A toy importer that supplies retail chains each season needs a ready-to-fly radio-controlled quadcopter for beginners of 10 and over. They fly it over lawns and in halls, crash it often, and expect to fly again after changing a broken part with a small screwdriver. The chains return toys that fail in the first week, so blocked rotors and hard landings matter.

The craft must show at dusk which end is the nose. Its battery is charged outside it and changed by hand while the craft stands on the floor. An existing 12 g camera clips underneath. Its two tongues enter slots 7 x 1.3 mm on the centre line, 3.2 mm below the belly, in walls whose facing sides are 45 mm apart. It takes 0.2 A at 3.7 V through a three-pole plug of 1.5 mm pitch. The transmitter, camera and charger are supplied separately.

The maker has a toolroom and assembly lines. It moulds, stamps, casts and machines, and buys in electronics, motors, rubber, wire goods, fasteners and printed packaging.

| Need | Target or limit |
|---|---|
| Volume | 60,000 a year |
| Space in the retail box, propellers fitted | 360 x 360 x 125 mm |
| Mass without camera | 130 g at most |
| Payload | 12 g |
| Flight on one charge | 0.12 h |
| Mean electrical power | 17 W at 3.7 V |
| Height free under the camera's fittings | 50 mm |
| Control range, open field | 80 m |
| Blocked rotor | drives off within 1 s |
| Fall onto a wooden floor, with camera | 1 m, then flies |
| Air temperature | 0 to 40 °C, dry |
| Standards | EN 71-1, EN 62115 |

## Design

**What four rotors must lift on one small cell**

The energy comes first. 17 W for 0.12 h is 2.04 Wh, or 0.55 Ah at 3.7 V. I take a 650 mAh lithium-polymer pouch, 43 x 25 x 8.5 mm and 17 g. A bigger cell would last longer, but every gram has to be lifted.

At the brief's limits the craft weighs 142 g with its camera, 1.39 N. Small propellers straight on the motor shafts would be simplest. Four of 55 mm sweep 0.0095 m², and the ideal hovering power is √(1.39³ / (2 x 1.2 x 0.0095)) = 10.9 W. That leaves 17 W only if blades and brushed motors together reach 64 %, which they won't. Four of 135 mm sweep 0.057 m² and need 4.4 W ideally. So I choose large, slow propellers and gears.

The shafts stand on a 185 mm square, which gives 185 + 135 = 320 mm over the blades and leaves 20 mm on each side for guard hoops and packing. Propellers of 150 mm on 170 mm centres would fill the same square, but leave 20 mm between neighbouring tips instead of 50 and put more of each disc over the body.

**The drive, and keeping its gears in mesh**

Each motor is a coreless brushed 8.5 x 20 mm unit with a 1 mm shaft, rated at 0.9 mN m. One spur stage of module 0.3, with 11 and 59 teeth, gives 5.36 to 1 on 10.5 mm centres. At an assumed 88 % the rotor gets 0.9 x 5.36 x 0.88 = 4.2 mN m continuously. I estimate that it needs 4.1 mN m to hover bare and 4.4 with the camera. The latter is 5 % too much, so long flights with the camera must wait for a lighter body: at the brief's 142 g it would be 3.6. At the 2.5 A limit the motor gives 0.69 x (2.5 - 0.2) = 1.6 mN m, or 7.5 at the rotor.

I could run the shaft in bores moulded into the two body halves, but then every error at their joint would tilt it and move the gears. Instead, one carrier of glass-filled nylon holds the motor and both bearings. Two screws and a rest support it below, and the top of its column sits in the upper shell.

The bearings are oil-filled bronze bushes, 23.9 mm apart. At 7.5 mN m the teeth push with 7.5 / 8.85 / cos 20° = 0.9 N. The gear overhangs, so the lower bush carries 0.9 x 26.8 / 23.9 = 1.0 N. Over 1.96 x 2 mm and at 0.65 m/s that is 0.17 MPa m/s, which is light work for such a bush. Lift goes from the propeller's cross screw into the shaft, through the shaft's head into the gear, and from the gear's hub into the lower bush. The rotor floats 0.35 mm, so it can't bind endwise.

The pinion is nylon and the gear acetal, since unlike plastics wear each other less. The shaft is headed steel. The propellers are polypropylene, which bends before it breaks. Two turn each way, in diagonal pairs.

**A body that is its own frame**

A central frame with separate arms and covers would make broken arms replaceable, but it adds joints and mass. Two ABS shells, parted at a level seam, form the body, four boxed arms and four pods with ten screws. Full lift bends an arm with only about 0.56 N x 66 mm = 37 N mm, so crashes and moulding settle the wall. I use 0.9 mm. The flow from the canopy's crest to a pod's far side is some 150 mm, or 167 times the wall, so filling needs proof.

At 60,000 a year, injection moulding suits every plastic piece. It asks for draft, even walls and openings that slides can reach. Apart from a nearly upright band at the seam, the arms' flanks lean 18° or more, and their slots face the four waists, so one slide per waist forms them. The slots and eight holes in each pod's floor let heat out.

**Changing the cell on the floor**

The cell slides in from the tail. A loose lid underneath would get lost, so I use a hinged door. Hanging open it reaches about 64 mm below the seam, and the floor is at 85. Its hook catches 0.7 mm over a ledge. The tray above the cell also caps the door's hinge pins, holds the switch down and carries the flight board, so four screws do several jobs. A foam pad, squeezed from 1.0 to 0.7 mm, keeps the cell in place.

Peak current is 4 x 2.5 A plus about 0.4 A, so I choose a keyed 15 A connector. A 3 A toy plug would overheat. Both halves hang on loose leads and are parted outside the craft.

**Landing gear**

Two polypropylene skids reach 85 mm below the seam and leave 57 mm under the camera's fittings. Their ground track is about 128 mm. Each has two pegs for side loads and two screws for replacement. A rubber foot under each pod takes the knock when the pod comes down on a stone or a step. If the craft tipped over on a flat floor, bare blades could touch first. They could also cut a child's hand or face, so each propeller turns inside a polypropylene hoop, 2.5 mm outside its tips. Three spokes run under the blades to a plate, which two screws hold on the pod. Hoops moulded onto the upper shell would save those screws, but one broken hoop would then cost the shell. The screwdriver for the cross screw goes in under the ring and needs 70 mm of thin blade, so one must lie in the box; it isn't in the model yet. A finger can still reach the blades from above or below, and on its back the craft lies on the propellers' hubs. Both hazards stay open. Before release the ring must rise above the hubs, which now stand 0.5 mm higher, and I have to work out whether EN 71-1 calls for bars over the blades and closer ones under them.

**Board, wires and lights**

The board lies level at the centre in four silicone grommets, which keep gear vibration from the motion sensor. Its aerial is a quarter wave, 300 / 2.4 / 4 = 31 mm, under the plastic canopy. Each motor has a 26 AWG pair, laid with the lights' 30 AWG pair in notches across the arm. The supply leads are 22 AWG and held closely in a cleat, which eases a tug on the solder. All four motor sockets have plus on pin 1, so a plug in the wrong socket can't reverse a motor. It would still exchange two channels. The lead colours guard against that between neighbouring arms. Across a diagonal they match, and that craft would flip at take-off, but the plug can't get there. A lead is about 120 mm long with all its turns, and that socket lies at least √(103² + 91²) = 137 mm from the motor, so the leads must not be cut longer.

Red lenses in front and blue behind show the heading. The camera's wires run along the door to its hinge, with a loop that pays out as it swings.

**Order of assembly and service**

Feet, lenses, light strips and switch go into the lower shell, then door and tray. The four drives are built on the bench and screwed in, followed by the board and its plugs. The upper shell closes over the four columns. The hoops are screwed onto the pods and the propellers come next, then the skids, because their legs crowd the arm screws. The cell goes in last. A propeller costs the user one screw, a skid two and a hoop three, since its propeller comes off first. To reach a motor, the propellers and skids come off and the ten shell screws come out.

**Check**

The model doesn't yet have the lighter shells, the higher hoop rings and the screwdriver needed before release.

- Volume: the processes suit 60,000 a year; the line's rate is to be tested.
- Space: met, 328 x 328 x 113 mm over the hoops. That leaves 16 mm on each side for packing.
- Mass: missed. Shells, door, tray and lenses 69 g, motors 19, cell 17, skids, feet and screws 15, rotors 13, hoops with their screws 10, boards and plugs 9, carriers 7. That makes 159 g in round figures, and I count on 160 g. Before release the body must lose 30 g, half of what the two shells weigh. A wall under 0.9 mm wouldn't fill, so the shells must cover less, which may cost strength in a fall. Which parts of them can go has to be worked out.
- Payload: to be tested. I estimate 189 g of lift at 3.7 V against 172 g with the camera, a ratio of 1.10. That is thin late in the charge, so long flights with the camera have to wait for the lighter body. At the brief's mass it would be 189 / 142 = 1.33. Level flight at 172 g takes 2.12 V for the motors' speed and 1.55 A x 0.55 ohm = 0.85 V for their resistance, 2.97 V in all. So the controller brings the craft down once the board gets less than 3.1 V for 2 s, while the cell can still hold it level.
- Mean power: missed as drawn, and to be tested with the lighter body. In steady hover the motors carry 4 x 1.45 A, and the rest takes 0.16 A. That makes 6.0 A, or 22 W, at most, since between pulses the flyback diodes carry the motors' current and the cell doesn't. The least is what the motors and the rest use up. A motor needs 2.05 + 1.45 x 0.55 = 2.85 V, which makes 4 x 1.45 x 2.85 + 0.16 x 3.7 = 17.1 W, and with the camera, which itself takes 0.2 A, 4 x 1.55 x 2.97 + 0.36 x 3.7 = 19.7 W. At 130 g the same sums give about 13 W at least and 18.5 W at most.
- Flight: to be tested. At 6.0 A it would be 0.65 / 6.0 = 0.108 h, with the cell emptied and no camera. At 130 g the motors would take about 1.2 A each, which gives 0.65 / 5.0 = 0.13 h with the cell emptied. For 0.12 h the early landing may leave only 0.65 - 0.12 x 5.0 = 0.05 Ah in it.
- Camera fittings: met, slots 7 x 1.3 mm, 25.9 - 22.7 = 3.2 mm below the belly, and 45 mm between walls, with the three-pole socket in the door. Height under them: met, 57 mm.
- Cell changed by hand on the floor: to be tested, for the latch's force. The open door clears the floor by 85 - 64 = 21 mm. The camera must be unclipped first, since one of its tongues sits in the door.
- Blocked rotor: to be tested. The controller limits the current to 2.5 A and stops all motors after 0.5 s.
- Range, heading lights at dusk, temperature and both standards: to be tested.
- Fall: to be tested. The 2 mm shafts are the weak spot, since the blades stand about 10 mm above the upper bush and a hard crash can bend one. If the fall does so, the soft C10C must give way to a harder steel.
- Repair with a small screwdriver: to be tested. Gear and shaft are pressed together, so they must be supplied as one spare.

design.py (build123d, millimetres) builds the pieces and their assembly, and ends with product, the parts list, where each made piece names the folder of its shop programs. Its other words: bodies: what moves as one, the first standing still; joins: how the copies of a body hold; joints: a tree, each at 0 in the pose drawn; after: joints that move first; holds_by: the pair that keeps a setting, or hand, or load; loose: taken away before the rest moves; stops: copies that meet at the end of a range; couples: gears, screws, belts and cables; cables: drawn only; order: each copy with the way it comes from, and how far; show: about six seconds of the product at work; comes_out: pulls right out; limbs: a latch, tab or flap that bends as part of its piece; yearly: how many are made in a year; spec: the ratings, loads, sizes and flows of such a product; turn: leaves its place by turning; lead: screwed in along its way; aside: pushed off its place meanwhile; drives: what moves each axis; tools: tool points with their payload; balances: it walks, flies, swims or balances; tolerances: datums, sizes and fits that matter, by piece. Part 1 of 3:

FILE: design.py
"""Toy quadcopter. The pieces of the body have their origin at the centre of the seam between the shells; the nose points to +Y."""

import math
from functools import cache

from build123d import *


def tan(degrees):
    return math.tan(math.radians(degrees))


def sec(degrees):
    return 1 / math.cos(math.radians(degrees))


# Layout. Heights count from the seam; "station" is a distance along an arm from the centre.
SEAM_HEIGHT = 85
ROTOR_SPACING = 185
ROTOR_STATION = ROTOR_SPACING / math.sqrt(2)
ARM_ANGLES = (45, 135, 225, 315)
ROTOR_NAMES = ("front right", "front left", "rear left", "rear right")
BLADE_ANGLES = (-4, -8, 140, 28)
WALL = 0.9  # the thinnest ABS that fills
DRAFT = 0.75

# Edge of the body at the seam, from the middle of each waist outward: along, out, lean of the upper wall, lean of the lower wall
NOSE_EDGE = [(0, 54, 20, 36), (18, 54.5, 20, 35), (34, 57.5, 20, 30), (48, 64, 19, 26), (60, 73.5, 18, 24), (70, 83, 18, 24), (79, 92, 18, 24)]
TAIL_EDGE = [(0, 57, 49, 40), (18, 57.2, 45, 39), (34, 59.5, 32, 32), (48, 65, 22, 27), (60, 73.7, 18, 24), (70, 83, 18, 24), (79, 92, 18, 24)]
SIDE_EDGE = [(0, 43.3, 20, 38), (17, 44.8, 20, 36), (33, 50.8, 20, 29), (46.5, 61, 19, 25), (60, 73, 18, 24), (70, 83, 18, 24), (79, 92, 18, 24)]
WAISTS = {0: NOSE_EDGE, 90: SIDE_EDGE, 180: TAIL_EDGE, 270: SIDE_EDGE}
UPPER_BAND, LOWER_BAND, BAND_LEAN = 2, 5, 2
DECK_Z, DECK_RADIUS, SHOULDER_RADIUS, CHINE_RADIUS = 14.9, 950, 3, 2.2

# Canopy: its crest (y, z), turned about an axis along Y
CANOPY_CREST = [(44, 8.5), (37, 14.4), (24, 21.6), (12, 24.6), (-3, 25.6), (-17, 24.7), (-30.5, 21.2), (-39.5, 16.9), (-47.5, 11.8), (-52, 7.2), (-54, 2.5)]
CANOPY_AXIS_Z, CANOPY_BLEND = -26, 5

# Underside of the arms (station, z), and the belly: z, half width, length to the nose, length to the tail
KEEL = [(20, -17.6), (32, -17.2), (44, -16), (55, -14.1), (66, -11.9), (77, -10.4), (92, -9.3), (107, -8.25), (126, -6.9)]
BELLY = [(-22.7, 26.5, 36.5, 37.5), (-21.8, 29.2, 40.8, 41.6), (-19.9, 32.9, 44.7, 45.4), (-16.8, 37.2, 48.2, 49.8), (-12.5, 40.3, 51.1, 53.7), (-7.5, 41.8, 52.8, 55.7), (-2.2, 42.4, 53.4, 56.4)]
BELLY_FULLNESS = 5
BELLY_Z = BELLY[0][0]
FLOOR_Z = BELLY_Z + WALL

# Pods: z, radius, shift toward the body
UPPER_POD = [(0, 17.8, 0.5), (6, 17.4, 0.75), (11, 16.75, 1.25), (15.3, 15.9, 1.95)]
LOWER_POD = [(0, 17.8, 0.5), (-6, 17.4, 0.75), (-11, 16.85, 1.15), (-15.6, 16.15, 1.7)]
POD_EDGE_RADIUS = 1.5
POD_TOP_Z, POD_BOTTOM_Z = UPPER_POD[-1][0], LOWER_POD[-1][0]
POD_VENTS, POD_VENT_D, POD_VENT_CIRCLE = 8, 4, 15  # cooling air for the motor leaves by the pod's floor

# Vents and panels, as seen square to each waist: (along, z)
PANEL_DEPTH = 0.2
END_PANEL = [(35, 6.4), (60, 3.2), (60, 7.6), (34.5, 10.9)]
SIDE_PANEL = [(33.5, 3.4), (60, 3.2), (60, 7.5), (35.5, 11.2)]
UPPER_VENT_START, UPPER_VENT_PITCH, UPPER_VENT_WIDTH = 40.3, 4.2, 1.3
END_UPPER_VENTS = [(6.5, 9.8), (5.8, 9.2), (5.2, 8.6), (4.6, 8), (4.1, 7.4)]
SIDE_UPPER_VENTS = [(5.3, 9.9), (4.9, 9.2), (4.5, 8.5), (4.2, 7.9), (3.9, 7.3)]
LOWER_VENT_TOP, LOWER_VENT_PITCH, LOWER_VENT_WIDTH = -6.2, 3.2, 1.0
LOWER_VENT_ENDS = (-10.4, -10, -9.1, -8, -7.5, -7.2)
END_LOWER_VENTS, SIDE_LOWER_VENTS = (38.6, 0.36), (37, 0.65)  # first slot, slant
SCALLOP = [(-20.5, 6.4), (20.5, 6.4), (25, 12.2), (-25, 12.2)]
FLANK_LINES, LINE_WIDTH = [[(-31.2, -14), (-29, -7.6), (29, -7.6), (31.2, -14)], [(33.8, -6.6), (35.6, -12.4)], [(-33.8, -6.6), (-35.6, -12.4)]], 0.6

# Along each arm: chevron ribs on the deck, and a sunk cuff on each flank before the pod
CHEVRONS, CHEVRON_START, CHEVRON_PITCH, CHEVRON_SWEEP = 6, 63, 4, 1.5
CHEVRON_REACH, CHEVRON_NARROWING, CHEVRON_WIDTH, CHEVRON_HEIGHT = 6.5, 0.4, 1.6, 0.3
CUFF_STATION, CUFF_LENGTH, CUFF_Z, CUFF_Y = 104, 8, 2.4, 7.5

# Tapping screws and their bosses
SCREW_D, WASHER_HEAD = 1.7, (6, 0.4)
SHORT_SCREW, LONG_SCREW = 5, 6
PILOT_D, CLEARANCE_D, BOSS_D = 1.4, 1.9, 3.8
COLLAR_D, COLLAR_PLAY, COLLAR_HEIGHT = 5.7, 0.15, 0.8
WELL_D, WELL_BORE, WELL_SEAT_Z, WELL_TOP_Z = 6, 4, -2.6, -1.5
LUG_OFFSET, ARM_SCREW_STATION, WAIST_SCREW_X = 15.2, 65, 32
TAB_PLACES, TAB_THICK, TAB_REACH, TAB_HEIGHT = (23, 66), 1.0, 2.8, 1.6
COMB_WIDTH, COMB_TOP_Z, NOTCH_OFFSET, NOTCH_WIDTH, NOTCH_Z = 16, 1.8, 5.2, 2.4, -0.8

# Drive, from the rotor's axis with +X outboard
MODULE, PINION_TEETH, GEAR_TEETH, TOOTH_SHIFT, DEDENDUM, PRESSURE_ANGLE = 0.3, 11, 59, 0.3, 1.4, 20
PINION_BACKLASH, GEAR_BACKLASH = 0.03, 0.07
RATIO = GEAR_TEETH / PINION_TEETH
MOTOR_OFFSET = MODULE * (PINION_TEETH + GEAR_TEETH) / 2
MOTOR_D, MOTOR_LENGTH, MOTOR_SHAFT_D, MOTOR_SHAFT_LENGTH = 8.5, 20, 1.0, 4.5
GEAR_PRESS, BUSH_PRESS, MOTOR_PRESS, MOTOR_STOP_GAP = 0.06, 0.03, 0.08, 0.15  # an ISO 2795 bush comes about 0.02 over its size, and is that much tighter
PINION_BAND, GEAR_BAND, BUSH_BAND, MOTOR_BAND = [-0.04, 0.02], [-0.04, 0.03], [-0.03, 0.045], [-0.06, 0.03]  # limits of the moulded bores that grip
GEAR_Z, GEAR_FACE, GEAR_WEB, GEAR_RIM_D, GEAR_HUB_D, GEAR_HUB = -13.1, 2, 0.9, 15.4, 4.2, (0.3, 2.75)
GEAR_HOLES, GEAR_HOLE_D, GEAR_HOLE_CIRCLE, GATE_RING = 5, 3.4, 9.8, (3.4, 5.4)
PINION_Z, PINION_FACE, PINION_BORE = -13.6, 3, 0.95
CARRIER_Z, CARRIER_PLATE, CARRIER_WALL = -10.2, 1.0, 0.8
CARRIER_EARS, CARRIER_REST_X, BRACE_HEIGHT = [(0, 12.6), (0, -12.6)], -15.4, 5
SLEEVE_HEIGHT, PINION_HOLE_D = 8, 4.8
SLEEVE_SLIT, SLEEVE_SLIT_ANGLE = 1.2, 150  # through wall and floor, beside the rest: the sleeve springs, and a thumb pushes the motor in
SLEEVE_BORE, SLEEVE_LANDS, LAND_WIDTH = MOTOR_D + 0.1, 3, 1.6  # the bore has draft; the lands that grip the can have none
MOTOR_Z = CARRIER_Z + CARRIER_PLATE
BUSH_D, BUSH_BORE, BUSH_LENGTH, BUSH_PROUD = 5, 2, 2, 0.2
COLUMN_D, COLUMN_BORE, COLUMN_DRAFT, COLUMN_HEIGHT = BUSH_D + 2 * CARRIER_WALL, 4.4, 0.55, POD_TOP_Z + 0.2 - CARRIER_Z
BUSH_SPACING = COLUMN_HEIGHT + BUSH_PROUD - BUSH_LENGTH
POD_HOLE_D, POD_HOLE_Z = COLUMN_D + 0.25, POD_TOP_Z - 1.4  # the seat of the column's top in the upper shell
SHAFT_D, KNURL_D, SHAFT_HEAD_D, SHAFT_HEAD_HEIGHT, CROSS_HOLE_D = 1.96, 2, 3.2, 0.85, 1.25
SHAFT_Z, KNURL_LENGTH = GEAR_Z + GEAR_HUB[0], GEAR_HUB[1] - GEAR_HUB[0] - 0.2
FLAT_X, FLAT_LENGTH, FLAT_PLAY = 0.65, 3.3, 0.03
HUB_GAP = 0.2  # with the gap over the gear's hub, the rotor floats 0.35

# Propeller, from the underside of its hub. Blade: radius, leading y, trailing y, leading z, trailing z, thickness
PROP_Z = CARRIER_Z + BUSH_SPACING + BUSH_LENGTH + HUB_GAP
PROP_RADIUS, HUB_D, HUB_HEIGHT, HUB_BORE, HUB_BORE_DEPTH = 67.5, 6.6, 11.7, 2, 9.8
BLADE = [(1.5, 2.2, -2.2, 10.5, 9.8, 1.8), (6, 3, -3.5, 10.7, 8.9, 1.7), (10.5, 3.7, -6, 10.8, 7.5, 1.5), (15, 4.4, -9.5, 10.8, 5.6, 1.3), (19, 4.9, -12.8, 10.8, 3.9, 1.2),
         (23.5, 5.2, -14.9, 10.8, 2.8, 1.1), (29, 5.3, -14.4, 10.8, 3.2, 1.1), (43, 4.9, -10.4, 10.7, 5.7, 1.0), (50, 4.5, -8.5, 10.6, 6.9, 0.9),
         (56, 4.2, -6.9, 10.5, 7.8, 0.9), (61, 3.9, -5.5, 10.4, 8.5, 0.9), (64.5, 3.3, -4.3, 10.3, 8.9, 0.85), (66.5, 2.2, -3, 10.1, 9.2, 0.8), (PROP_RADIUS, 0.8, -1.5, 9.9, 9.5, 0.8)]
CAMBER, BLADE_EDGE = 0.035, 0.6
PAD_WIDTH, PAD_REACH, PAD_HEIGHT = 3.2, 3.5, 8.5
CROSS_SCREW_Z, CROSS_SCREW_D, CROSS_SCREW_LENGTH, CROSS_PILOT_D = 4.2, 1.2, 7, 0.9
SHAFT_LENGTH = PROP_Z + HUB_BORE_DEPTH - SHAFT_Z
CROSS_HOLE_Z = PROP_Z + CROSS_SCREW_Z - SHAFT_Z
FOOT_D, FOOT_HEIGHT = 7.6, 1.9
FOOT_NECK_D, FOOT_BARB_D, FOOT_BARB_HEIGHT = 4, 5, 0.7

# Hoop round each propeller, from the pod's top with +X outboard. Plate: outside, hole, thickness. Spoke: radius, z
HOOP_RADIUS, HOOP_WALL, HOOP_BAND, HOOP_PLATE = PROP_RADIUS + 2.5, 1.2, (9.2, 11.8), (23, 10, 1)
HOOP_SPOKE = [(5.5, 0), (5.5, 0.8), (12, 3.6), (17, 3.6), (25, 1.7), (30, 1.7), (68.3, 8.4), (70.4, 11), (70.8, 11), (70.9, 7.2), (30, -1.6), (21, -1.6), (19, 0)]
HOOP_SPOKE_WIDTH, HOOP_SPOKE_ANGLES = 1.7, (40, 160, 280)
HOOP_SCREWS = [(2.2, 8.1), (-2.2, -8.1)]
HOOP_BOSSES = [(ROTOR_STATION + x, y) for x, y in HOOP_SCREWS]

# Skid: the middle line of its bar (y, z), and its open inner face (x, z)
SKID_PATH = [(29, -22.5), (29.1, -25.5), (29.7, -28.6), (32.3, -35.2), (37.9, -45.5), (44.4, -55.5), (49.4, -64), (50.2, -71.1), (46.1, -78.4), (36.7, -81.5), (19.5, -78), (0, -75.3)]
SKID_SPLAY = [(27.6, -15), (27.6, -21), (27.9, -25), (29.8, -31), (34.5, -38), (42, -46), (49.5, -54), (55, -62), (58.3, -70), (60.2, -78), (61, -86), (61.2, -92)]
SKID_WIDTH, SKID_DEPTH, SKID_WALL, SKID_RIB = 7, 6.3, 0.8, 0.8
SKID_ROOT_WALL, SKID_LEG = 1.5, 0.28  # the wall grows up each leg, over that share of the loop
SKID_SECTIONS, SKID_CROSS_RIBS, SKID_RIB_LEAN = 48, (0.12, 0.26, 0.44), 2.5
SOCKET_AT, SOCKET_SIZE, SOCKET_RADIUS, SOCKET_EDGE_RADIUS, SOCKET_Z = (31.5, 30), (10.4, 21.4), 3, 0.5, -23.3
ROOT_PLATE, ROOT_PLAY, SOCKET_ROOF = 1.5, 0.15, 1.3
ROOT_Z = SOCKET_Z + ROOT_PLATE
PEG_Y, PEG_D, PEG_HEIGHT, SKID_SCREW_AT = 34, 3.5, 5, (32.2, 23.2)
GUSSETS = [[(26, -22.8), (21.2, -22.8), (24.9, -25.6), (26.9, -30)], [(32, -22.8), (37.6, -22.8), (34.3, -25), (32.8, -28.8)]]  # corner, then the arc
GUSSET_X, GUSSET_THICK, GUSSET_LEAN = 28.1, 1.4, 11

# Battery door
DOOR_WIDTH, DOOR_TOP_Z, DOOR_CORNER, DOOR_GAP = 34.4, -7.7, 4, 0.25
HINGE_Y, HINGE_Z, HINGE_PIN_D, HINGE_PIN_END, KNUCKLE_D, DOOR_RIM = -16, -23.6, 2.6, 21.5, 3.2, 2.5
DOOR_WALL, DOOR_FRONT_Y, DOOR_RIB_Z, WIRE_GUIDE = 1.2, HINGE_Y + 0.5, -17.6, (-13.9, -26.5)
CELL_STOP, CELL_STOP_Z = (5, 1.5), -13.5
DOOR_OPEN, DOOR_SWING = 90, 165.5  # it hangs open at the first, and folds on until its hump lies on the belly
KNUCKLE_TOP = BELLY_Z + DOOR_WALL - HINGE_Z
HINGE_LUG_END, HINGE_LUG_WIDTH, HINGE_LUG_Z = 24.5, 4.9, -26.9
LATCH_WIDTH, LATCH_SLIT, LATCH_TOP_Z = 9.6, 1.0, -8.4
LATCH_ROOT_Y, LATCH_ROOT_Z = -51.4, -14.8
# The hook: a neck, a square shoulder that reaches 0.7 over the keeper's ledge, and a lead-in of 55 degrees
HOOK_WIDTH, LEDGE_Y, LEDGE_Z, CATCH = 8, -53.6, -5.4, 0.7
LATCH_HOOK = [(-53.8, -10.8), (-54.9, LATCH_TOP_Z), (LEDGE_Y + 0.2, LEDGE_Z), (LEDGE_Y - CATCH, LEDGE_Z), (-54.1, -4.9), (-52.7, -2.9), (-52, -2.6), (-51.8, -3.2), (-52.3, -5.5), (-53.75, LATCH_TOP_Z)]
# The keeper: a flange inside the shell's lip, with a window whose far edge stops the hook before the tab is overbent
OPENING_TOP_Z, KEEPER_TOP_Z, KEEPER_STOP_Y = DOOR_TOP_Z + DOOR_GAP / 2, -6.5, -51.75
KEEPER = [(-13, -56), (13, -56), (13, -53.6), (7, -49.8), (-7, -49.8), (-13, -53.6)]
KEEPER_WINDOW = [(-55.3, OPENING_TOP_Z - 1), (-55.3, OPENING_TOP_Z), (-53.8, -5.8), (LEDGE_Y, LEDGE_Z), (KEEPER_STOP_Y, LEDGE_Z), (KEEPER_STOP_Y, OPENING_TOP_Z - 1)]
LATCH_GRIP = [(-55, LATCH_TOP_Z), (-56.3, LATCH_TOP_Z), (-56.1, -9.5), (-54, -10.9)]
PORT_D, PORT_Y, PORT_FRONT_Y = 12, -39, -35
BRACKET = [(-7.4, BELLY_Z + 0.3), (-5.2, -28), (5.2, -28), (7.4, BELLY_Z + 0.3)]
BRACKET_Y, BRACKET_THICK, BRACKET_SLOT, BRACKET_SLOT_Z, HUMP_LENGTH = 16.7, 1.8, (7, 1.3), -25.9, 5.8
CAMERA_SOCKET, CAMERA_SOCKET_Z, CAMERA_PITCH = (6.8, 4.6, 3.3), -24.1, 1.5

# Cell and tray
CELL, CELL_Y, RAIL_HEIGHT, RAIL_X = (25, 43, 8.5), 3, 0.6, 7
CELL_Z = FLOOR_Z + RAIL_HEIGHT
CELL_TAIL_Y, CELL_PLAY = CELL_Y - CELL[1] / 2, 0.5
ROOF_Z = CELL_Z + CELL[2] + 0.7  # room for the pouch to swell
BAY_WIDTH, BAY_FRONT_Y = CELL[0] + 2 * CELL_PLAY, CELL_Y + CELL[1] / 2 + CELL_PLAY
TRAY_WALL, TRAY_TAIL_Y, TRAY_FOOT_Z, EAR_END = 1.0, -20.5, ROOF_Z - 4.8, 22
BAY_FLARE, BAY_RAMP, TRAY_WINDOW, CELL_PAD = 2, 4.5, (22, 15), (12, 5, 1)
TRAY_SCREWS = [(x, y) for x in (18.5, -18.5) for y in (-6.5, 12.5)]
SUPPLY_SOCKET, SUPPLY_NOSE, SUPPLY_GRIP, SUPPLY_PITCH, SUPPLY_CUP_D, SUPPLY_CUPS = (10.2, 9.7, 5.2), (8.6, 6, 3.8), 4.4, 5, 2.2, (4, 2)  # XT30U
SUPPLY_Y, SUPPLY_WIRE_D, SUPPLY_GROOVE, SUPPLY_GROOVE_Y = -41.5, 1.4, (1.5, 0.5), 3
CLEAT, CLEAT_WIRE_Z = (9, 1.5), -1

# Switch
SWITCH, SWITCH_Y, SWITCH_KNOB, SWITCH_TRAVEL, SWITCH_PITCH, SWITCH_PIN = (8.5, 3.7, 3.5), 31, 1.5, 2, 2.5, 2.5  # SS-12D00 G3
DISH, DISH_DEPTH = (11, 6.4), 2.1
SWITCH_Z = FLOOR_Z + DISH_DEPTH

# Lights
SHIELD_TIP_Z, SHIELD_SIDE, SHIELD_CORNER, SHIELD_ARCH_Z = -4.7, (6.9, -11.4), (9.1, -20.7), -19.7
NOSE_BACK_Y, NOSE_LED_Z, LED_D, LED_RIM, LED_LEGS, LED_PITCH = 43, -13, 3, 1, 4, 2.5
NOSE_LED_Y = NOSE_BACK_Y - LED_RIM
LENS_STATION, LENS_SIZE, LENS_PROUD, LENS_PLAY = 92, (30, 7), 0.8, 0.2
KEEL_Z, KEEL_SLOPE = -9.3, 4
LENS_WALL, LENS_FLANGE, LENS_SEAT = 1.1, 1.2, WALL + 0.3
STRIP, STRIP_CORNER, STRIP_Z, STRIP_PAD_X, STRIP_PAD_PITCH = (34, 6, 0.8), 1, -2.2, -8.5, 2.8
STRIP_HOLE_D, STRIP_HOLE_X, STRIP_PEG_D, STRIP_RIB_X = 1.6, 14.8, 1.3, 12

# Flight board. Sockets: x, y, turn
BOARD, BOARD_Y, BOARD_Z, BOARD_CORNER, BOARD_HOLE_D = (43, 41, 0.8), 3, -6.5, 3, 4.7
BOARD_HOLES = [(x, y) for x in (17.5, -17.5) for y in (16.5, -16.5)]
BOARD_POST_D, PEDESTAL_D = 3.4, 6
DAMPER_D, DAMPER_BORE, DAMPER_FLANGE, DAMPER_SQUEEZE = 6.4, BOARD_POST_D + 0.2, 0.9, 0.15
PIPS, PIP_D, PIP_HEIGHT, PIP_CIRCLE = 3, 1, 0.7, 4.9
DAMPER_PAD = DAMPER_FLANGE + PIP_HEIGHT - DAMPER_SQUEEZE
MOTOR_SOCKETS = [(18, 9, 90), (-18, 9, 270), (-18, -9, 270), (18, -9, 90)]
LIGHT_SOCKETS = [(11, 17.4, 180), (-11, 17.4, 180), (-11, -17.4, 0), (11, -17.4, 0)]
NOSE_SOCKET, SWITCH_SOCKET, CAMERA_LEAD_SOCKET = (3.5, 17.4, 0), (-3.5, 17.4, 0), (-4.6, -17.4, 0)
SUPPLY_PADS, AERIAL_PAD = [(5.6, -15.4), (1.6, -15.4)], (-18.8, 0)
AERIAL_D, AERIAL_LENGTH, AERIAL_RISE = 0.6, 31, 15
# Plug families: length, width and height of the socket, mated height, pitch, poles
JST_EH, PICOBLADE_2, PICOBLADE_3 = (7.5, 3.8, 6, 8.1, 2.5, 2), (4.25, 3.2, 4.2, 5.7, 1.25, 2), (5.5, 3.2, 4.2, 5.7, 1.25, 3)
PLUG_GRIP = 0.04

UP = (Align.CENTER, Align.CENTER, Align.MIN)
FAR = 170


# ---------------------------------------------------------------- features that recur

def post(d, root, tip, *places, draft=DRAFT):
    """Round posts or core pins, d across at height root and narrowing toward height tip."""
    with BuildPart() as posts:
        with BuildSketch(Plane.XY.offset(root)):
            with Locations(*places or [(0, 0)]):
                Circle(d / 2)
        extrude(amount=tip - root, taper=draft)
    return posts.part


def rib(size, root, tip, *places, radius=0, draft=DRAFT):
    """Ribs, pads or pockets of that size in plan at height root, narrowing toward height tip."""
    with BuildPart() as ribs:
        with BuildSketch(Plane.XY.offset(root)):
            with Locations(*places or [(0, 0)]):
                RectangleRounded(*size, radius) if radius else Rectangle(*size)
        extrude(amount=tip - root, taper=draft)
    return ribs.part


def boss(root, top, pilot, *places):
    """Screw bosses, BOSS_D across at the top, each with a chamfered pilot hole of that depth."""
    way = math.copysign(1, top - root)
    with BuildPart() as bosses:
        add(post(BOSS_D + 2 * abs(top - root) * tan(DRAFT), root, top, *places))
        add(post(PILOT_D, top, top - way * pilot, *places), mode=Mode.SUBTRACT)
        add(post(PILOT_D + 0.5, top, top - way * 0.4, *places, draft=35), mode=Mode.SUBTRACT)
    return bosses.part


def collar(z, *places):
    """Rings under height z that slip over the tops of two or more bosses and locate the piece."""
    with BuildPart() as collars:
        add(post(COLLAR_D, z, z - COLLAR_HEIGHT, *places))
        add(post(BOSS_D + COLLAR_PLAY + 0.2, z - COLLAR_HEIGHT, z, *places, draft=7), mode=Mode.SUBTRACT)
    return collars.part


def lead_in(d, z, way):
    return post(d + 0.5, z, z + way * 0.4, draft=35)


def facing(along):
    """The plane square to Y at that y, with x to the right and z up; it extrudes toward -Y."""
    return Plane.XZ.offset(-along)


def profile(points, plane, amount, radius=0, draft=0):
    with BuildPart() as prism:
        with BuildSketch(plane) as sketch:
            with BuildLine():
                Polyline(*points, close=True)
            make_face()
            if radius:
                fillet(sketch.vertices(), radius)
        extrude(amount=amount, dir=plane.z_dir, taper=draft)
    return prism.part


def on_arms(*shapes):
    return [Rot(0, 0, angle) * solid for angle in ARM_ANGLES for shape in shapes for solid in shape.solids()]


def both_sides(x, y):
    return [(x, y), (-x, y)]


def four_corners(x, y):
    return [*both_sides(x, y), *both_sides(x, -y)]


def at_stations(station):
    return four_corners(station / math.sqrt(2), station / math.sqrt(2))


LUG_SCREWS = at_stations(ROTOR_STATION + LUG_OFFSET)
BODY_SCREWS = [*at_stations(ARM_SCREW_STATION), *both_sides(WAIST_SCREW_X, 0)]
SHELL_SCREWS = LUG_SCREWS + BODY_SCREWS


# ---------------------------------------------------------------- the skin

def waist_rows(rows):
    """A waist from one arm to the next, and the length run up to each row."""
    rows = [(-row[0], *row[1:]) for row in rows[:0:-1]] + rows
    run = [0]
    for a, b in zip(rows, rows[1:]):
        run.append(run[-1] + math.dist(a[:2], b[:2]))
    return rows, run


def seam_edge(rows):
    rows, run = waist_rows(rows)
    return Edge.make_spline([(*row[:2], 0) for row in rows], parameters=run)


def seam_place(turn, along):
    """A place on the seam of that waist, with Y pointing out of the body."""
    edge = seam_edge(WAISTS[turn])
    point = edge.find_intersection_points(Axis((along, 0, 0), (0, 1, 0)))[0]
    way = edge.tangent_at(point)
    return Rot(0, 0, turn) * Pos(point) * Rot(0, 0, math.degrees(math.atan2(way.Y, way.X)))


def plan(z, inset):
    """The X of the body at height z, drawn in from the seam by inset(upper lean, lower lean)."""
    edges = []
    for turn, half in WAISTS.items():
        (rows, run), seam, points = waist_rows(half), seam_edge(half), []
        for x, y, *leans in rows:
            way = seam.tangent_at(Vector(x, y))
            points.append(Vector(x, y, z) + Vector(way.Y, -way.X) * inset(*leans))
        edges.append(Edge.make_spline(points, parameters=run).rotate(Axis.Z, turn))
    ends = [Edge.make_line(a @ 0, b @ 1) for a, b in zip(edges, edges[1:] + edges[:1])]
    return Face(Wire([edge for pair in zip(edges, ends) for edge in pair]))


@cache
def upper_body(depth):
    """Deck and arms above the seam, that far under the skin."""
    band, top = UPPER_BAND * tan(BAND_LEAN), DECK_Z + 1
    with BuildPart() as body:
        loft([plan(-depth, lambda lean, _: depth),
              plan(UPPER_BAND, lambda lean, _: band + depth * sec(lean)),
              plan(top, lambda lean, _: band + depth * sec(lean) + (top - UPPER_BAND) * tan(lean))], ruled=True)
        with Locations((0, 0, DECK_Z - DECK_RADIUS)):
            Sphere(DECK_RADIUS - depth, rotation=(0, 90, 0), mode=Mode.INTERSECT)
        fillet([edge for edge in body.edges() if edge.length > 40 and (edge @ 0).Z > UPPER_BAND + 1], SHOULDER_RADIUS - depth)
    return body.part


@cache
def canopy(depth):
    crest = Edge.make_spline([(0, y, z) for y, z in CANOPY_CREST])
    points = [(y + (way := crest.tangent_at(Vector(0, y, z))).Z * -depth, z + way.Y * depth) for y, z in CANOPY_CREST]
    with BuildPart() as dome:
        with BuildSketch(Plane.YZ):
            with BuildLine():
                Spline(*points)
                Polyline(points[-1], (points[-1][0], CANOPY_AXIS_Z), (points[0][0], CANOPY_AXIS_Z), points[0])
            make_face()
        revolve(axis=Axis((0, 0, CANOPY_AXIS_Z), (0, 1, 0)))
    with BuildPart() as cap:
        add(dome.part.rotate(Axis((0, 0, CANOPY_AXIS_Z), (0, 1, 0)), 180))
        add(rib((FAR, FAR), 3, FAR, draft=0), mode=Mode.INTERSECT)
        add(rib((70, FAR), 0, FAR, draft=0), mode=Mode.INTERSECT)
    return cap.part


def crowned_body(depth):
    """The upper body with the canopy blended into it, that far under the skin."""
    with BuildPart() as body:
        add(upper_body(depth))
        add(canopy(depth))
        fillet(body.edges(Select.NEW), CANOPY_BLEND + depth)
    return body.part


def belly_ring(z, half_width, nose, tail, count=48):
    points = []
    for k in range(count):
        c, s = math.cos(k * math.tau / count), math.sin(k * math.tau / count)
        out = (abs(c) ** BELLY_FULLNESS + abs(s) ** BELLY_FULLNESS) ** (-1 / BELLY_FULLNESS)
        points.append((half_width * c * out, (nose if s > 0 else tail) * s * out, z))
    return Face(Wire(Edge.make_spline(points, periodic=True, parameters=list(range(count + 1)))))


@cache
def belly(depth):
    """The hull that holds the cell, that far under the skin."""
    rings = []
    for k, (z, *sizes) in enumerate(BELLY):
        a, b = BELLY[max(k - 1, 0)], BELLY[min(k + 1, len(BELLY) - 1)]
        slopes = [math.atan2(b[0] - a[0], b[i] - a[i]) for i in (1, 2, 3)]
        rings.append(belly_ring(z + depth, *(size - depth * math.tan(slope / 2) for size, slope in zip(sizes, slopes))))
    with BuildPart() as hull:
        loft(rings)
    return hull.part


def lower_body(depth):
    """The arms below the seam, that far under the skin."""
    band, bottom = LOWER_BAND * tan(BAND_LEAN), KEEL[0][1] - 1
    with BuildPart() as body:
        loft([plan(depth, lambda _, lean: depth),
              plan(-LOWER_BAND, lambda _, lean: band + depth * sec(lean)),
              plan(bottom, lambda _, lean: band + depth * sec(lean) + (-bottom - LOWER_BAND) * tan(lean))], ruled=True)
        with BuildSketch(Plane.XZ.rotated((0, 0, ARM_ANGLES[0]))):
            with BuildLine():
                keel = Spline(*[(station, z + depth) for station, z in KEEL])
                Polyline(keel @ 1, ((keel @ 1).X, 5), (0, 5), (0, (keel @ 0).Y), keel @ 0)
            make_face()
        revolve(axis=Axis.Z, mode=Mode.INTERSECT)
        fillet([edge for edge in body.edges() if edge.length > 120 and (edge @ 0).Z < -LOWER_BAND - 0.5 and (edge @ 0).Z > -10], CHINE_RADIUS - depth)
    return body.part


def pod(rows, depth):
    """One half of a pod on the +X arm, that far under the skin."""
    side = math.copysign(1, rows[-1][0])
    heights = [-side * depth, *(row[0] for row in rows[1:-1]), rows[-1][0] - side * depth]
    with BuildPart() as barrel:
        for z, (_, radius, shift) in zip(heights, rows):
            with BuildSketch(Plane((ROTOR_STATION - shift, 0, z), x_dir=(-side, 0, 0), z_dir=(0, 0, 1))):
                Circle(radius - depth)
        loft()
        fillet(barrel.faces().sort_by(Axis.Z)[-1 if side > 0 else 0].edges(), POD_EDGE_RADIUS - depth)
    return barrel.part


# ---------------------------------------------------------------- vents and panels, for the waist at +Y, right of its middle

def on_waists(feature):
    """(turn, solid) for both ends of all four waists."""
    found = []
    for turn in WAISTS:
        for solid in feature(turn).solids():
            found += [(turn, Rot(0, 0, turn) * solid), (turn, Rot(0, 0, turn) * solid.mirror(Plane.YZ))]
    return found


def inside_wall(turn, along, depth):
    return abs((Rot(0, 0, -turn) * seam_place(turn, along)).position.Y) - depth


def vent_panel(turn):
    corners = SIDE_PANEL if turn % 180 else END_PANEL
    with BuildPart() as panel:
        add(profile(corners, facing(0), -FAR, radius=0.8))
        add(profile([(20, 28), (70, 72), (70, FAR), (20, FAR)], Plane.XY, DECK_Z), mode=Mode.INTERSECT)
    return panel.part


def upper_vents(turn):
    with BuildPart() as vents:
        for k, (low, high) in enumerate(SIDE_UPPER_VENTS if turn % 180 else END_UPPER_VENTS):
            along = UPPER_VENT_START + k * UPPER_VENT_PITCH
            with BuildSketch(facing(inside_wall(turn, along, 9))):
                with Locations((along, (low + high) / 2)):
                    SlotOverall(high - low, UPPER_VENT_WIDTH, rotation=90)
            extrude(amount=-12)
    return vents.part


def lower_vents(turn, length=8):
    start, slant = SIDE_LOWER_VENTS if turn % 180 else END_LOWER_VENTS
    with BuildPart() as vents:
        for k, end in enumerate(LOWER_VENT_ENDS):
            along, drop = start + k * LOWER_VENT_PITCH, LOWER_VENT_TOP - end
            with BuildSketch(facing(inside_wall(turn, along, 4.5))):
                SlotCenterPoint((along + slant * drop / 2, LOWER_VENT_TOP - drop / 2), (along, LOWER_VENT_TOP), LOWER_VENT_WIDTH)
            extrude(amount=-length)
    return vents.part


def scallop(turn):
    return Rot(0, 0, turn) * profile(SCALLOP, facing(30), -FAR)


def cuffs():
    """They run out toward the arm's shoulder, so that the cavity lifts off them."""
    return on_arms(rib((CUFF_LENGTH, 6), CUFF_Z, DECK_Z, *[(CUFF_STATION, side * (CUFF_Y + 3)) for side in (1, -1)], draft=-DRAFT))


def flank_lines():
    """Panel lines on both flanks of the belly, from the skids' sockets up and along under the band."""
    with BuildPart() as lines:
        with BuildSketch(facing(36)):
            for corners in FLANK_LINES:
                for a, b in zip(corners, corners[1:]):
                    SlotCenterPoint((Vector(a) + Vector(b)) / 2, a, LINE_WIDTH)
        extrude(amount=-20)
    return [Rot(0, 0, turn) * solid for turn in (90, 270) for solid in lines.solids()]


def chevrons():
    """The ribs on the deck of the +X arm."""
    with BuildPart() as ribs:
        for k in range(CHEVRONS):
            apex, reach = CHEVRON_START + k * CHEVRON_PITCH, CHEVRON_REACH - k * CHEVRON_NARROWING
            edge = [(apex + CHEVRON_SWEEP * abs(y), y) for y in (reach, 0, -reach)]
            add(profile([*edge, *((x + CHEVRON_WIDTH, y) for x, y in edge[::-1])], Plane.XY.offset(UPPER_BAND), DECK_Z))
        with Locations((0, 0, DECK_Z - DECK_RADIUS)):
            Sphere(DECK_RADIUS + CHEVRON_HEIGHT, rotation=(0, 90, 0), mode=Mode.INTERSECT)
    return ribs.part


def sunk(prisms, *bodies):
    """What of the prisms lies outside those bodies: the steel that sinks a panel into the skin."""
    with BuildPart() as steel:
        add(prisms)
        for body in bodies:
            add(body, mode=Mode.SUBTRACT)
    return steel.solids()


# ---------------------------------------------------------------- upper shell

def pod_holes():
    return post(POD_HOLE_D, POD_TOP_Z + 0.1, POD_HOLE_Z, *at_stations(ROTOR_STATION), draft=0)


@cache
def upper_outside():
    with BuildPart() as outside:
        add(crowned_body(0))
        add(on_arms(pod(UPPER_POD, 0), chevrons()))
        add([*sunk([scallop(90), scallop(270), *cuffs()], upper_body(PANEL_DEPTH)), *pod_holes().solids()], mode=Mode.SUBTRACT)
    return outside.part


@cache
def upper_room():
    with BuildPart() as room:
        add(crowned_body(WALL))
        add(on_arms(pod(UPPER_POD, WALL)))
    return room.part


def upper_features():
    """Screw bosses; in each pod a funnel that takes the carrier's column and a rib over the motor; in each arm two ribs that hold light strip and lens down."""
    with BuildPart() as funnel:
        add(post(POD_HOLE_D + 3, POD_TOP_Z, POD_HOLE_Z - 1, (ROTOR_STATION, 0)))
        add(post(POD_HOLE_D, POD_HOLE_Z, POD_HOLE_Z - 1.1, (ROTOR_STATION, 0), draft=-30), mode=Mode.SUBTRACT)
    lug_boss = boss(DECK_Z + 2, WELL_TOP_Z, LONG_SCREW, (ROTOR_STATION + LUG_OFFSET, 0))
    motor_stop = rib((4, WALL + 0.1), POD_TOP_Z, MOTOR_Z + MOTOR_LENGTH + MOTOR_STOP_GAP, (ROTOR_STATION - MOTOR_OFFSET + 1.8, 0))
    strip_ribs = rib((2.8, WALL + 0.25), DECK_Z - 2, STRIP_Z + STRIP[2], (LENS_STATION - STRIP_RIB_X, 0), (LENS_STATION + STRIP_RIB_X, 0), draft=COLUMN_DRAFT)
    hoop_bosses = post(BOSS_D + 0.2, POD_TOP_Z, POD_TOP_Z - SHORT_SCREW - 0.4, *HOOP_BOSSES)
    return [*on_arms(funnel.part, lug_boss, motor_stop, strip_ribs, hoop_bosses), *boss(DECK_Z + 2, WELL_TOP_Z, 2 * LONG_SCREW, *BODY_SCREWS).solids()]


def hollowed(outside, room, features, side):
    """A half shell: the features stand in its room, end at its skin, and may reach across the seam."""
    with BuildPart() as hollow:
        add(room)
        add(features, mode=Mode.SUBTRACT)
    with BuildPart() as across:
        add(features)
        add(rib((2 * FAR, 2 * FAR), 0, -side * FAR, draft=0), mode=Mode.INTERSECT)
    with BuildPart() as shell:
        add(outside)
        add(hollow.part, mode=Mode.SUBTRACT)
        add(across.part)
    return shell.part


def make_upper_shell():
    with BuildPart() as shell:
        add(hollowed(upper_outside(), upper_room(), upper_features(), 1))
        add(sunk([solid for _, solid in on_waists(vent_panel)], upper_body(PANEL_DEPTH)), mode=Mode.SUBTRACT)
        add([solid for _, solid in on_waists(upper_vents)], mode=Mode.SUBTRACT)
        add(on_arms(post(PILOT_D, POD_TOP_Z + 0.1, POD_TOP_Z - SHORT_SCREW + 0.5, *HOOP_BOSSES)), mode=Mode.SUBTRACT)
    return shell.part


# ---------------------------------------------------------------- lower shell

LENS_PLACE = Pos(LENS_STATION, 0, KEEL_Z) * Rot(0, -KEEL_SLOPE, 0)
SILL_Y = DOOR_FRONT_Y + 2 * DOOR_GAP


def door_outline(gap, slits=False):
    """The door as seen from the tail, drawn forward to the hinge."""
    with BuildPart() as outline:
        with BuildSketch(facing(DOOR_FRONT_Y + 2 * gap)):
            with Locations((0, DOOR_TOP_Z + gap / 2)):
                RectangleRounded(DOOR_WIDTH + 2 * gap, 40, DOOR_CORNER + gap, align=(Align.CENTER, Align.MAX))
            if slits:
                with Locations(*both_sides((LATCH_WIDTH + LATCH_SLIT) / 2, LATCH_ROOT_Z)):
                    RectangleRounded(LATCH_SLIT, 10, 0.4, align=(Align.CENTER, Align.MIN), mode=Mode.SUBTRACT)
                with Locations((0, LATCH_TOP_Z)):
                    Rectangle(LATCH_WIDTH + LATCH_SLIT, 10, align=(Align.CENTER, Align.MIN), mode=Mode.SUBTRACT)
        extrude(amount=60)
        add(rib((DOOR_RIM + 2 * gap, KNUCKLE_D + 4 * gap), FLOOR_Z + 1, FLOOR_Z - 15, *both_sides((DOOR_WIDTH - DOOR_RIM) / 2, HINGE_Y), draft=0))
    return outline.part


def shield(grow, back):
    """The nose lens as seen from the front, larger all round by grow, from y = back forward."""
    side = Edge.make_three_point_arc((0, SHIELD_TIP_Z), SHIELD_SIDE, SHIELD_CORNER)
    arch = Edge.make_three_point_arc(SHIELD_CORNER, (0, SHIELD_ARCH_Z), (-SHIELD_CORNER[0], SHIELD_CORNER[1]))
    with BuildPart() as prism:
        with BuildSketch(facing(back)) as sketch:
            for x, mode in ((side.arc_center.X, Mode.ADD), (-side.arc_center.X, Mode.INTERSECT)):
                with Locations((x, side.arc_center.Y)):
                    Circle(side.radius + grow, mode=mode)
            with Locations(arch.arc_center):
                Circle(arch.radius - grow, mode=Mode.SUBTRACT)
            corners = sketch.vertices().sort_by(Axis.Y)
            fillet([corners[0], corners[1], corners[-1]], 1 + grow)
        extrude(amount=back - 70)
    return prism.part


def bracket_slot(front, length):
    with BuildPart() as slot:
        with BuildSketch(facing(front)):
            with Locations((0, BRACKET_SLOT_Z)):
                RectangleRounded(*BRACKET_SLOT, 0.4)
        extrude(amount=length)
    return slot.part


def bracket(y, length):
    """A lug under the belly that the optional camera hooks into."""
    with BuildPart() as lug:
        add(profile(BRACKET, facing(y + length / 2), length))
        add(rib((20, length), BRACKET[0][1], BRACKET[1][1] - 1, (0, y), draft=1.5), mode=Mode.INTERSECT)
    return lug.part


def hinge_lugs():
    with BuildPart() as lugs:
        add(rib((HINGE_LUG_END - DOOR_WIDTH / 2, HINGE_LUG_WIDTH), BELLY_Z + 0.3, HINGE_LUG_Z, *both_sides((HINGE_LUG_END + DOOR_WIDTH / 2) / 2, HINGE_Y), draft=2))
        fillet(lugs.edges().group_by(Axis.Z)[0].filter_by(Axis.X), 1.2)
    return lugs.part


def skid_sockets(inset, root, tip):
    return rib([size - 2 * inset for size in SOCKET_SIZE], root, tip, *four_corners(*SOCKET_AT), radius=SOCKET_RADIUS - inset)


@cache
def lower_outside():
    with BuildPart() as sockets:
        add(skid_sockets(-0.1, -13, SOCKET_Z))
        fillet(sockets.edges().group_by(Axis.Z)[0], SOCKET_EDGE_RADIUS)
    with BuildPart() as outside:
        add(lower_body(0))
        add([belly(0), *on_arms(pod(LOWER_POD, 0))])
        add(sunk(flank_lines(), lower_body(PANEL_DEPTH), belly(PANEL_DEPTH)), mode=Mode.SUBTRACT)
        add([*post(WELL_D, 0, POD_BOTTOM_Z - 0.2, *LUG_SCREWS).solids(), *sockets.solids(), *hinge_lugs().solids(), bracket(BRACKET_Y, BRACKET_THICK)])
    return outside.part


@cache
def lower_room():
    sill = SILL_Y - 0.1
    with BuildPart() as cradles:
        with BuildSketch(Plane.YZ):
            with Locations((HINGE_Y, HINGE_Z + 2)):
                SlotCenterToCenter(4, HINGE_PIN_D + 0.25, rotation=90)
        extrude(amount=HINGE_PIN_END + 0.5, both=True)
        add(rib((DOOR_WIDTH, FAR), 0, -FAR, draft=0), mode=Mode.SUBTRACT)
    with BuildPart() as room:
        add(lower_body(WALL))
        add([belly(WALL), *on_arms(pod(LOWER_POD, WALL))])
        add(profile([(sill, FLOOR_Z - 0.5), (sill + 1.5, FLOOR_Z), (sill + 1.5, FLOOR_Z + 0.3), (sill, FLOOR_Z + 0.3)], Plane.YZ.offset(-BAY_WIDTH / 2), BAY_WIDTH))  # the cell's lead-in
        add([*skid_sockets(WALL, -11, ROOT_Z + WALL).solids(), *cradles.solids(), *post(BOSS_D + 0.6, WALL, WELL_TOP_Z - 0.1, *LUG_SCREWS).solids()])
    return room.part


def arm_features():
    """What stands inside one arm and its pod."""
    with BuildPart() as comb:
        add(rib((1.2, COMB_WIDTH), -15, COMB_TOP_Z, (ARM_SCREW_STATION, 0)))
        add(rib((3, NOTCH_WIDTH), COMB_TOP_Z, NOTCH_Z, *[(ARM_SCREW_STATION, side * NOTCH_OFFSET) for side in (1, -1)], draft=2), mode=Mode.SUBTRACT)
        add(rib((3, WELL_D - 0.6), COMB_TOP_Z, WELL_TOP_Z - 1, (ARM_SCREW_STATION, 0)), mode=Mode.SUBTRACT)
    with BuildPart() as features:
        with BuildSketch(Plane(LENS_PLACE).offset(LENS_SEAT)):
            SlotOverall(*(size + 2 * LENS_FLANGE + 0.4 for size in LENS_SIZE))
        extrude(amount=-WALL)
        add(rib((4, WALL + 0.2), POD_BOTTOM_Z, CARRIER_Z, (ROTOR_STATION + CARRIER_REST_X, 0)))  # the carrier rests on it under the motor
        add(boss(POD_BOTTOM_Z, CARRIER_Z, SHORT_SCREW - 0.5, *[(ROTOR_STATION + x, y) for x, y in CARRIER_EARS]))
        add(comb.part)
    return features.part


def seam_tab():
    """A rib on the wall that rises past the seam and lines the upper shell up."""
    corners = [(-0.4, -14), (-0.4, -0.3), (-WALL - 0.15, -0.3), (-WALL - 0.25, 0.5), (-WALL - 0.9, TAB_HEIGHT), (-TAB_REACH, TAB_HEIGHT), (-TAB_REACH - 0.2, -14)]
    with BuildPart() as tab:
        add(profile(corners, Plane.YZ.offset(-TAB_THICK), 2 * TAB_THICK))
        add(rib((TAB_THICK + 0.2, 10), -14, TAB_HEIGHT + 1), mode=Mode.INTERSECT)
    return tab.part


def rails():
    """The cell slides up their ramps and lies on them."""
    start, end = SILL_Y + 1.5, BAY_FRONT_Y - 1
    with BuildPart() as ribs:
        add(rib((1, end - start), FLOOR_Z - 0.1, CELL_Z, *both_sides(RAIL_X, (start + end) / 2), draft=5))
        split(bisect_by=Plane((0, start + BAY_RAMP, CELL_Z), z_dir=(0, -RAIL_HEIGHT - 0.05, BAY_RAMP)), keep=Keep.BOTTOM)
    return ribs.part


def keeper():
    """The flange along the top of the door's opening, and the ledge on it."""
    low = OPENING_TOP_Z - 0.5
    with BuildPart() as flange:
        add(profile(KEEPER, Plane.XY.offset(low), KEEPER_TOP_Z - low))
        add(rib((HOOK_WIDTH + 4, 2.6), low, LEDGE_Z, (0, LEDGE_Y - 1.3), draft=0))
    return flange.part


@cache
def lower_features():
    """Bosses, ribs and seats inside the lower shell."""
    tab = seam_tab()
    with BuildPart() as features:
        add(on_arms(arm_features()))
        add([seam_place(turn, side * along) * tab for turn in WAISTS for along in TAB_PLACES for side in (1, -1)])
        add(post(WELL_D + 0.4, BELLY_Z, -0.3, *SHELL_SCREWS))
        add(post(BOSS_D + COLLAR_PLAY + 0.3, 0, WELL_TOP_Z, *SHELL_SCREWS, draft=5), mode=Mode.SUBTRACT)
        add(boss(BELLY_Z, ROOF_Z, SHORT_SCREW, *TRAY_SCREWS))
        add(skid_sockets(0, SOCKET_Z, ROOT_Z + SOCKET_ROOF))
        add(post(PEG_D + 2.1, ROOT_Z, ROOT_Z + PEG_HEIGHT + 0.3 + WALL, *four_corners(SOCKET_AT[0], PEG_Y)))
        add(post(BOSS_D + 0.2, ROOT_Z, ROOT_Z + LONG_SCREW + 0.3, *four_corners(*SKID_SCREW_AT)))
        add([rails(), keeper()])
        add(rib([size + 2 * WALL for size in DISH], BELLY_Z, SWITCH_Z, (0, SWITCH_Y), radius=2.5))
        add(rib([size + 2.1 for size in SWITCH[:2]], SWITCH_Z, SWITCH_Z + 2.5, (0, SWITCH_Y)))
        add(rib([size + 0.25 for size in SWITCH[:2]], SWITCH_Z + 2.5, SWITCH_Z, (0, SWITCH_Y), draft=1), mode=Mode.SUBTRACT)
    return features.part

@cache
def lower_openings():
    """Wells, windows and pockets that are sunk from below."""
    with BuildPart() as window:
        with BuildSketch(Plane.XY.offset(KEEL_Z + 4)):
            with Locations((LENS_STATION, 0)):
                SlotOverall(*LENS_SIZE)
        extrude(amount=-8)
    with BuildPart() as pod_vents:
        with BuildSketch(Plane.XY.offset(POD_BOTTOM_Z - 1)):
            with Locations((ROTOR_STATION, 0)), PolarLocations(POD_VENT_CIRCLE / 2, POD_VENTS, 180 / POD_VENTS):
                Circle(POD_VENT_D / 2)
        extrude(amount=WALL + 1.5)
    with BuildPart() as openings:
        add(on_arms(window.part, pod_vents.part))
        add(post(WELL_BORE, BELLY_Z, WELL_SEAT_Z, *SHELL_SCREWS))
        add(post(CLEARANCE_D, WELL_SEAT_Z, WELL_TOP_Z + 0.2, *SHELL_SCREWS, draft=0))
        add(post(FOOT_NECK_D, POD_BOTTOM_Z - 1, POD_BOTTOM_Z + WALL + 0.5, *at_stations(ROTOR_STATION), draft=0))
        add(skid_sockets(WALL, SOCKET_Z - 0.5, ROOT_Z))
        add(post(PEG_D + 0.2, ROOT_Z, ROOT_Z + PEG_HEIGHT + 0.3, *four_corners(SOCKET_AT[0], PEG_Y)))
        add(post(PILOT_D, ROOT_Z, ROOT_Z + LONG_SCREW - 0.7, *four_corners(*SKID_SCREW_AT)))
        add(rib(DISH, BELLY_Z - 0.1, BELLY_Z + DISH_DEPTH, (0, SWITCH_Y), radius=1.5, draft=5))
        add(rib((SWITCH_KNOB + SWITCH_TRAVEL + 0.8, SWITCH_KNOB + 0.6), BELLY_Z, SWITCH_Z + 0.3, (0, SWITCH_Y)))
        add([door_outline(DOOR_GAP), profile(KEEPER_WINDOW, Plane.YZ.offset(-HOOK_WIDTH / 2 - 0.5), HOOK_WIDTH + 1)])
    return openings.part


def nose_window():
    return shield(0, 37)


def make_lower_shell():
    with BuildPart() as shell:
        add(hollowed(lower_outside(), lower_room(), lower_features(), -1))
        add(lower_openings(), mode=Mode.SUBTRACT)
        add([*(solid for _, solid in on_waists(lower_vents)), nose_window(), bracket_slot(BRACKET_Y + 3, 6)], mode=Mode.SUBTRACT)
    return shell.part


# ---------------------------------------------------------------- door, tray and lenses

def camera_port():
    with BuildPart() as port:
        add(post(PORT_D, -30, -15, (0, PORT_Y), draft=0))
        add(rib((FAR, 20), -31, -14, (0, PORT_FRONT_Y + 10), draft=0), mode=Mode.SUBTRACT)
    return port.part


def socket_pocket():
    return rib((CAMERA_SOCKET[0] + 0.1, CAMERA_SOCKET[1] + 1), CAMERA_SOCKET_Z, FLOOR_Z + 3, (0, PORT_FRONT_Y + CAMERA_SOCKET[1] / 2 - 0.5), draft=0)


def make_battery_door():
    with BuildPart() as rims:
        add(Pos(0, -0.5, -0.6) * belly(0))
        add(rib((DOOR_RIM + 1, 45), DOOR_TOP_Z + 1, -40, *both_sides((DOOR_WIDTH - DOOR_RIM + 1) / 2, HINGE_Y - 22.5), draft=0), mode=Mode.INTERSECT)
    with BuildPart() as relief:  # the latch is thinner than the door
        add(belly(WALL + 0.05))
        add(rib((LATCH_WIDTH + LATCH_SLIT, 20), LATCH_ROOT_Z, 0, (0, LATCH_ROOT_Y), draft=0), mode=Mode.INTERSECT)
    stop_y, front, back = CELL_TAIL_Y - CELL_PLAY - CELL_STOP[1] / 2, SUPPLY_Y + SUPPLY_SOCKET[0] / 2 + 0.3, SUPPLY_Y - SUPPLY_SOCKET[0] / 2 - 0.3
    crest = [(stop_y, CELL_STOP_Z - 0.8), (stop_y - 8, DOOR_RIB_Z), (front + 2.5, DOOR_RIB_Z), (front + 2.3, DOOR_RIB_Z + 1.2), (front + 1.2, DOOR_RIB_Z + 1.2), (front, DOOR_RIB_Z),
             (back, DOOR_RIB_Z), (back - 3, LATCH_ROOT_Z + 2), (-56, LATCH_TOP_Z - 0.5)]
    with BuildPart() as ribs:  # they stiffen the door past the camera's port and the latch's slits, and cradle the cell's plug
        add(rib((DOOR_WALL + 0.25, 80), BELLY_Z, DOOR_TOP_Z, *both_sides(RAIL_X, SUPPLY_Y), draft=COLUMN_DRAFT))
        add(profile([*crest, (crest[-1][0], BELLY_Z), (stop_y, BELLY_Z)], Plane.YZ.offset(-DOOR_WIDTH / 2), DOOR_WIDTH), mode=Mode.INTERSECT)
        add(belly(WALL), mode=Mode.INTERSECT)
    with BuildPart() as stops:  # broad and round, they push the cell home and keep it there
        add(rib(CELL_STOP, FLOOR_Z, CELL_STOP_Z, *both_sides(RAIL_X, stop_y)))
        fillet(stops.edges().group_by(Axis.Z)[-1] + [edge for edge in stops.edges() if edge.length > CELL_STOP[0] + 1], 0.6)
    with BuildPart() as door:
        add(belly(0))
        add(rims.part)
        add(door_outline(0, slits=True), mode=Mode.INTERSECT)
        add(belly(DOOR_WALL), mode=Mode.SUBTRACT)
        add(relief.part, mode=Mode.SUBTRACT)
        for side in (1, -1):
            with BuildSketch(Plane.YZ.offset(side * (DOOR_WIDTH / 2 - DOOR_RIM))):
                with Locations((HINGE_Y, HINGE_Z)):
                    Circle(KNUCKLE_D / 2)
                    Rectangle(KNUCKLE_D, KNUCKLE_TOP, align=(Align.CENTER, Align.MIN))
            extrude(amount=side * DOOR_RIM)
            with BuildSketch(Plane.YZ.offset(side * DOOR_WIDTH / 2)):
                with Locations((HINGE_Y, HINGE_Z)):
                    Circle(HINGE_PIN_D / 2)
            extrude(amount=side * (HINGE_PIN_END - DOOR_WIDTH / 2))
        ends = door.faces().sort_by(Axis.X)
        chamfer(ends[0].edges() + ends[-1].edges(), 0.3)
        add(profile(LATCH_HOOK, Plane.YZ.offset(-HOOK_WIDTH / 2), HOOK_WIDTH))
        add(profile(LATCH_GRIP, Plane.YZ.offset(-3.3), 6.6))
        add(bracket(PORT_FRONT_Y + HUMP_LENGTH / 2, HUMP_LENGTH))
        add([ribs.part, stops.part])
        add(rib((DOOR_WALL + 0.3, 4), FLOOR_Z, DOOR_RIB_Z + 2.4, WIRE_GUIDE))  # keeps the camera's wires out of the cell's way
        add([camera_port(), socket_pocket(), bracket_slot(PORT_FRONT_Y + HUMP_LENGTH + 1, HUMP_LENGTH + 2)], mode=Mode.SUBTRACT)
    return door.part


POST_PLACES = [(x, y + BOARD_Y) for x, y in BOARD_HOLES]
ROOF_TOP_Z = ROOF_Z + TRAY_WALL
CLEAT_Y = TRAY_TAIL_Y + CLEAT[1] / 2


def make_battery_tray():
    """Roof and walls of the bay, flared at the mouth. It carries the board, grips the supply lead, caps the door's pins and holds the switch down."""
    inner, thick, tongue_end = BAY_WIDTH / 2, TRAY_WALL + 0.1, SWITCH_Y + 2
    outer, throat, front = inner + thick, TRAY_TAIL_Y + BAY_RAMP, BAY_FRONT_Y + thick
    seat, post_top = BOARD_Z - DAMPER_PAD, BOARD_Z + BOARD[2] + DAMPER_PAD
    side = [(outer, front), (outer, throat), (outer + BAY_FLARE, TRAY_TAIL_Y), (inner + BAY_FLARE, TRAY_TAIL_Y), (inner, throat), (inner, BAY_FRONT_Y)]
    with BuildPart() as cleat:
        add(rib(CLEAT, ROOF_TOP_Z, CLEAT_WIRE_Z + 2, (sum(x for x, _ in SUPPLY_PADS) / 2, CLEAT_Y)))
        add(rib((SUPPLY_WIRE_D, 3), CLEAT_WIRE_Z - SUPPLY_WIRE_D / 2, CLEAT_WIRE_Z + 2, *[(x, CLEAT_Y) for x, _ in SUPPLY_PADS], draft=0), mode=Mode.SUBTRACT)
    with BuildPart() as tray:
        with BuildSketch(Plane.XY.offset(ROOF_Z)):
            with Locations((0, TRAY_TAIL_Y)):
                Rectangle(2 * outer, front - TRAY_TAIL_Y, align=(Align.CENTER, Align.MIN))
                RectangleRounded(2 * EAR_END, TRAY_SCREWS[0][1] + 3.2 - TRAY_TAIL_Y, 3, align=(Align.CENTER, Align.MIN))
            with Locations((0, TRAY_SCREWS[1][1] - 3.2)):
                RectangleRounded(2 * EAR_END, POST_PLACES[0][1] - TRAY_SCREWS[1][1] + 6.6, 3, align=(Align.CENTER, Align.MIN))
            with Locations((0, TRAY_TAIL_Y)):
                Rectangle(SWITCH[0] + 0.6, tongue_end - TRAY_TAIL_Y, align=(Align.CENTER, Align.MIN))
            with Locations((0, CELL_Y)), GridLocations(0, TRAY_WINDOW[1] + CELL_PAD[1] + 1, 1, 2):
                RectangleRounded(*TRAY_WINDOW, 3, mode=Mode.SUBTRACT)
            with Locations((0, SWITCH_Y + 1)):
                Rectangle(6, 8, mode=Mode.SUBTRACT)
        extrude(amount=TRAY_WALL)
        add(profile([(TRAY_TAIL_Y, ROOF_Z), (TRAY_TAIL_Y + 1.5, ROOF_Z), (TRAY_TAIL_Y, ROOF_Z + 0.4)], Plane.YZ.offset(-inner), BAY_WIDTH), mode=Mode.SUBTRACT)
        add(profile([*side, *mirrored(side)], Plane.XY.offset(ROOF_Z), TRAY_FOOT_Z - ROOF_Z, draft=DRAFT))
        add(collar(ROOF_Z, *TRAY_SCREWS))
        add(rib((3, 2), ROOF_Z, HINGE_Z + HINGE_PIN_D / 2 + 0.15, *both_sides(HINGE_PIN_END - 1.5, HINGE_Y)))
        add(rib((1.2, tongue_end - BAY_FRONT_Y - 0.4), ROOF_Z, SWITCH_Z + SWITCH[2] + 0.05, *both_sides(SWITCH[0] / 2 - 0.45, (tongue_end + BAY_FRONT_Y + 0.4) / 2)))
        add([post(PEDESTAL_D + 0.1, ROOF_TOP_Z, seat, *POST_PLACES), post(BOARD_POST_D + 0.1, seat, post_top, *POST_PLACES), cleat.part])
        add([post(BOARD_POST_D, ROOF_Z, seat - TRAY_WALL, *POST_PLACES), post(CLEARANCE_D, ROOF_Z, ROOF_TOP_Z, *TRAY_SCREWS, draft=0)], mode=Mode.SUBTRACT)
        add([post(PILOT_D, post_top, ROOF_Z, *POST_PLACES), post(PILOT_D + 0.4, post_top, post_top - 0.3, *POST_PLACES, draft=35)], mode=Mode.SUBTRACT)
    return tray.part


def inward(depth):
    """A step square to the nose's skin."""
    return Pos(0, -0.85 * depth, 0.55 * depth)
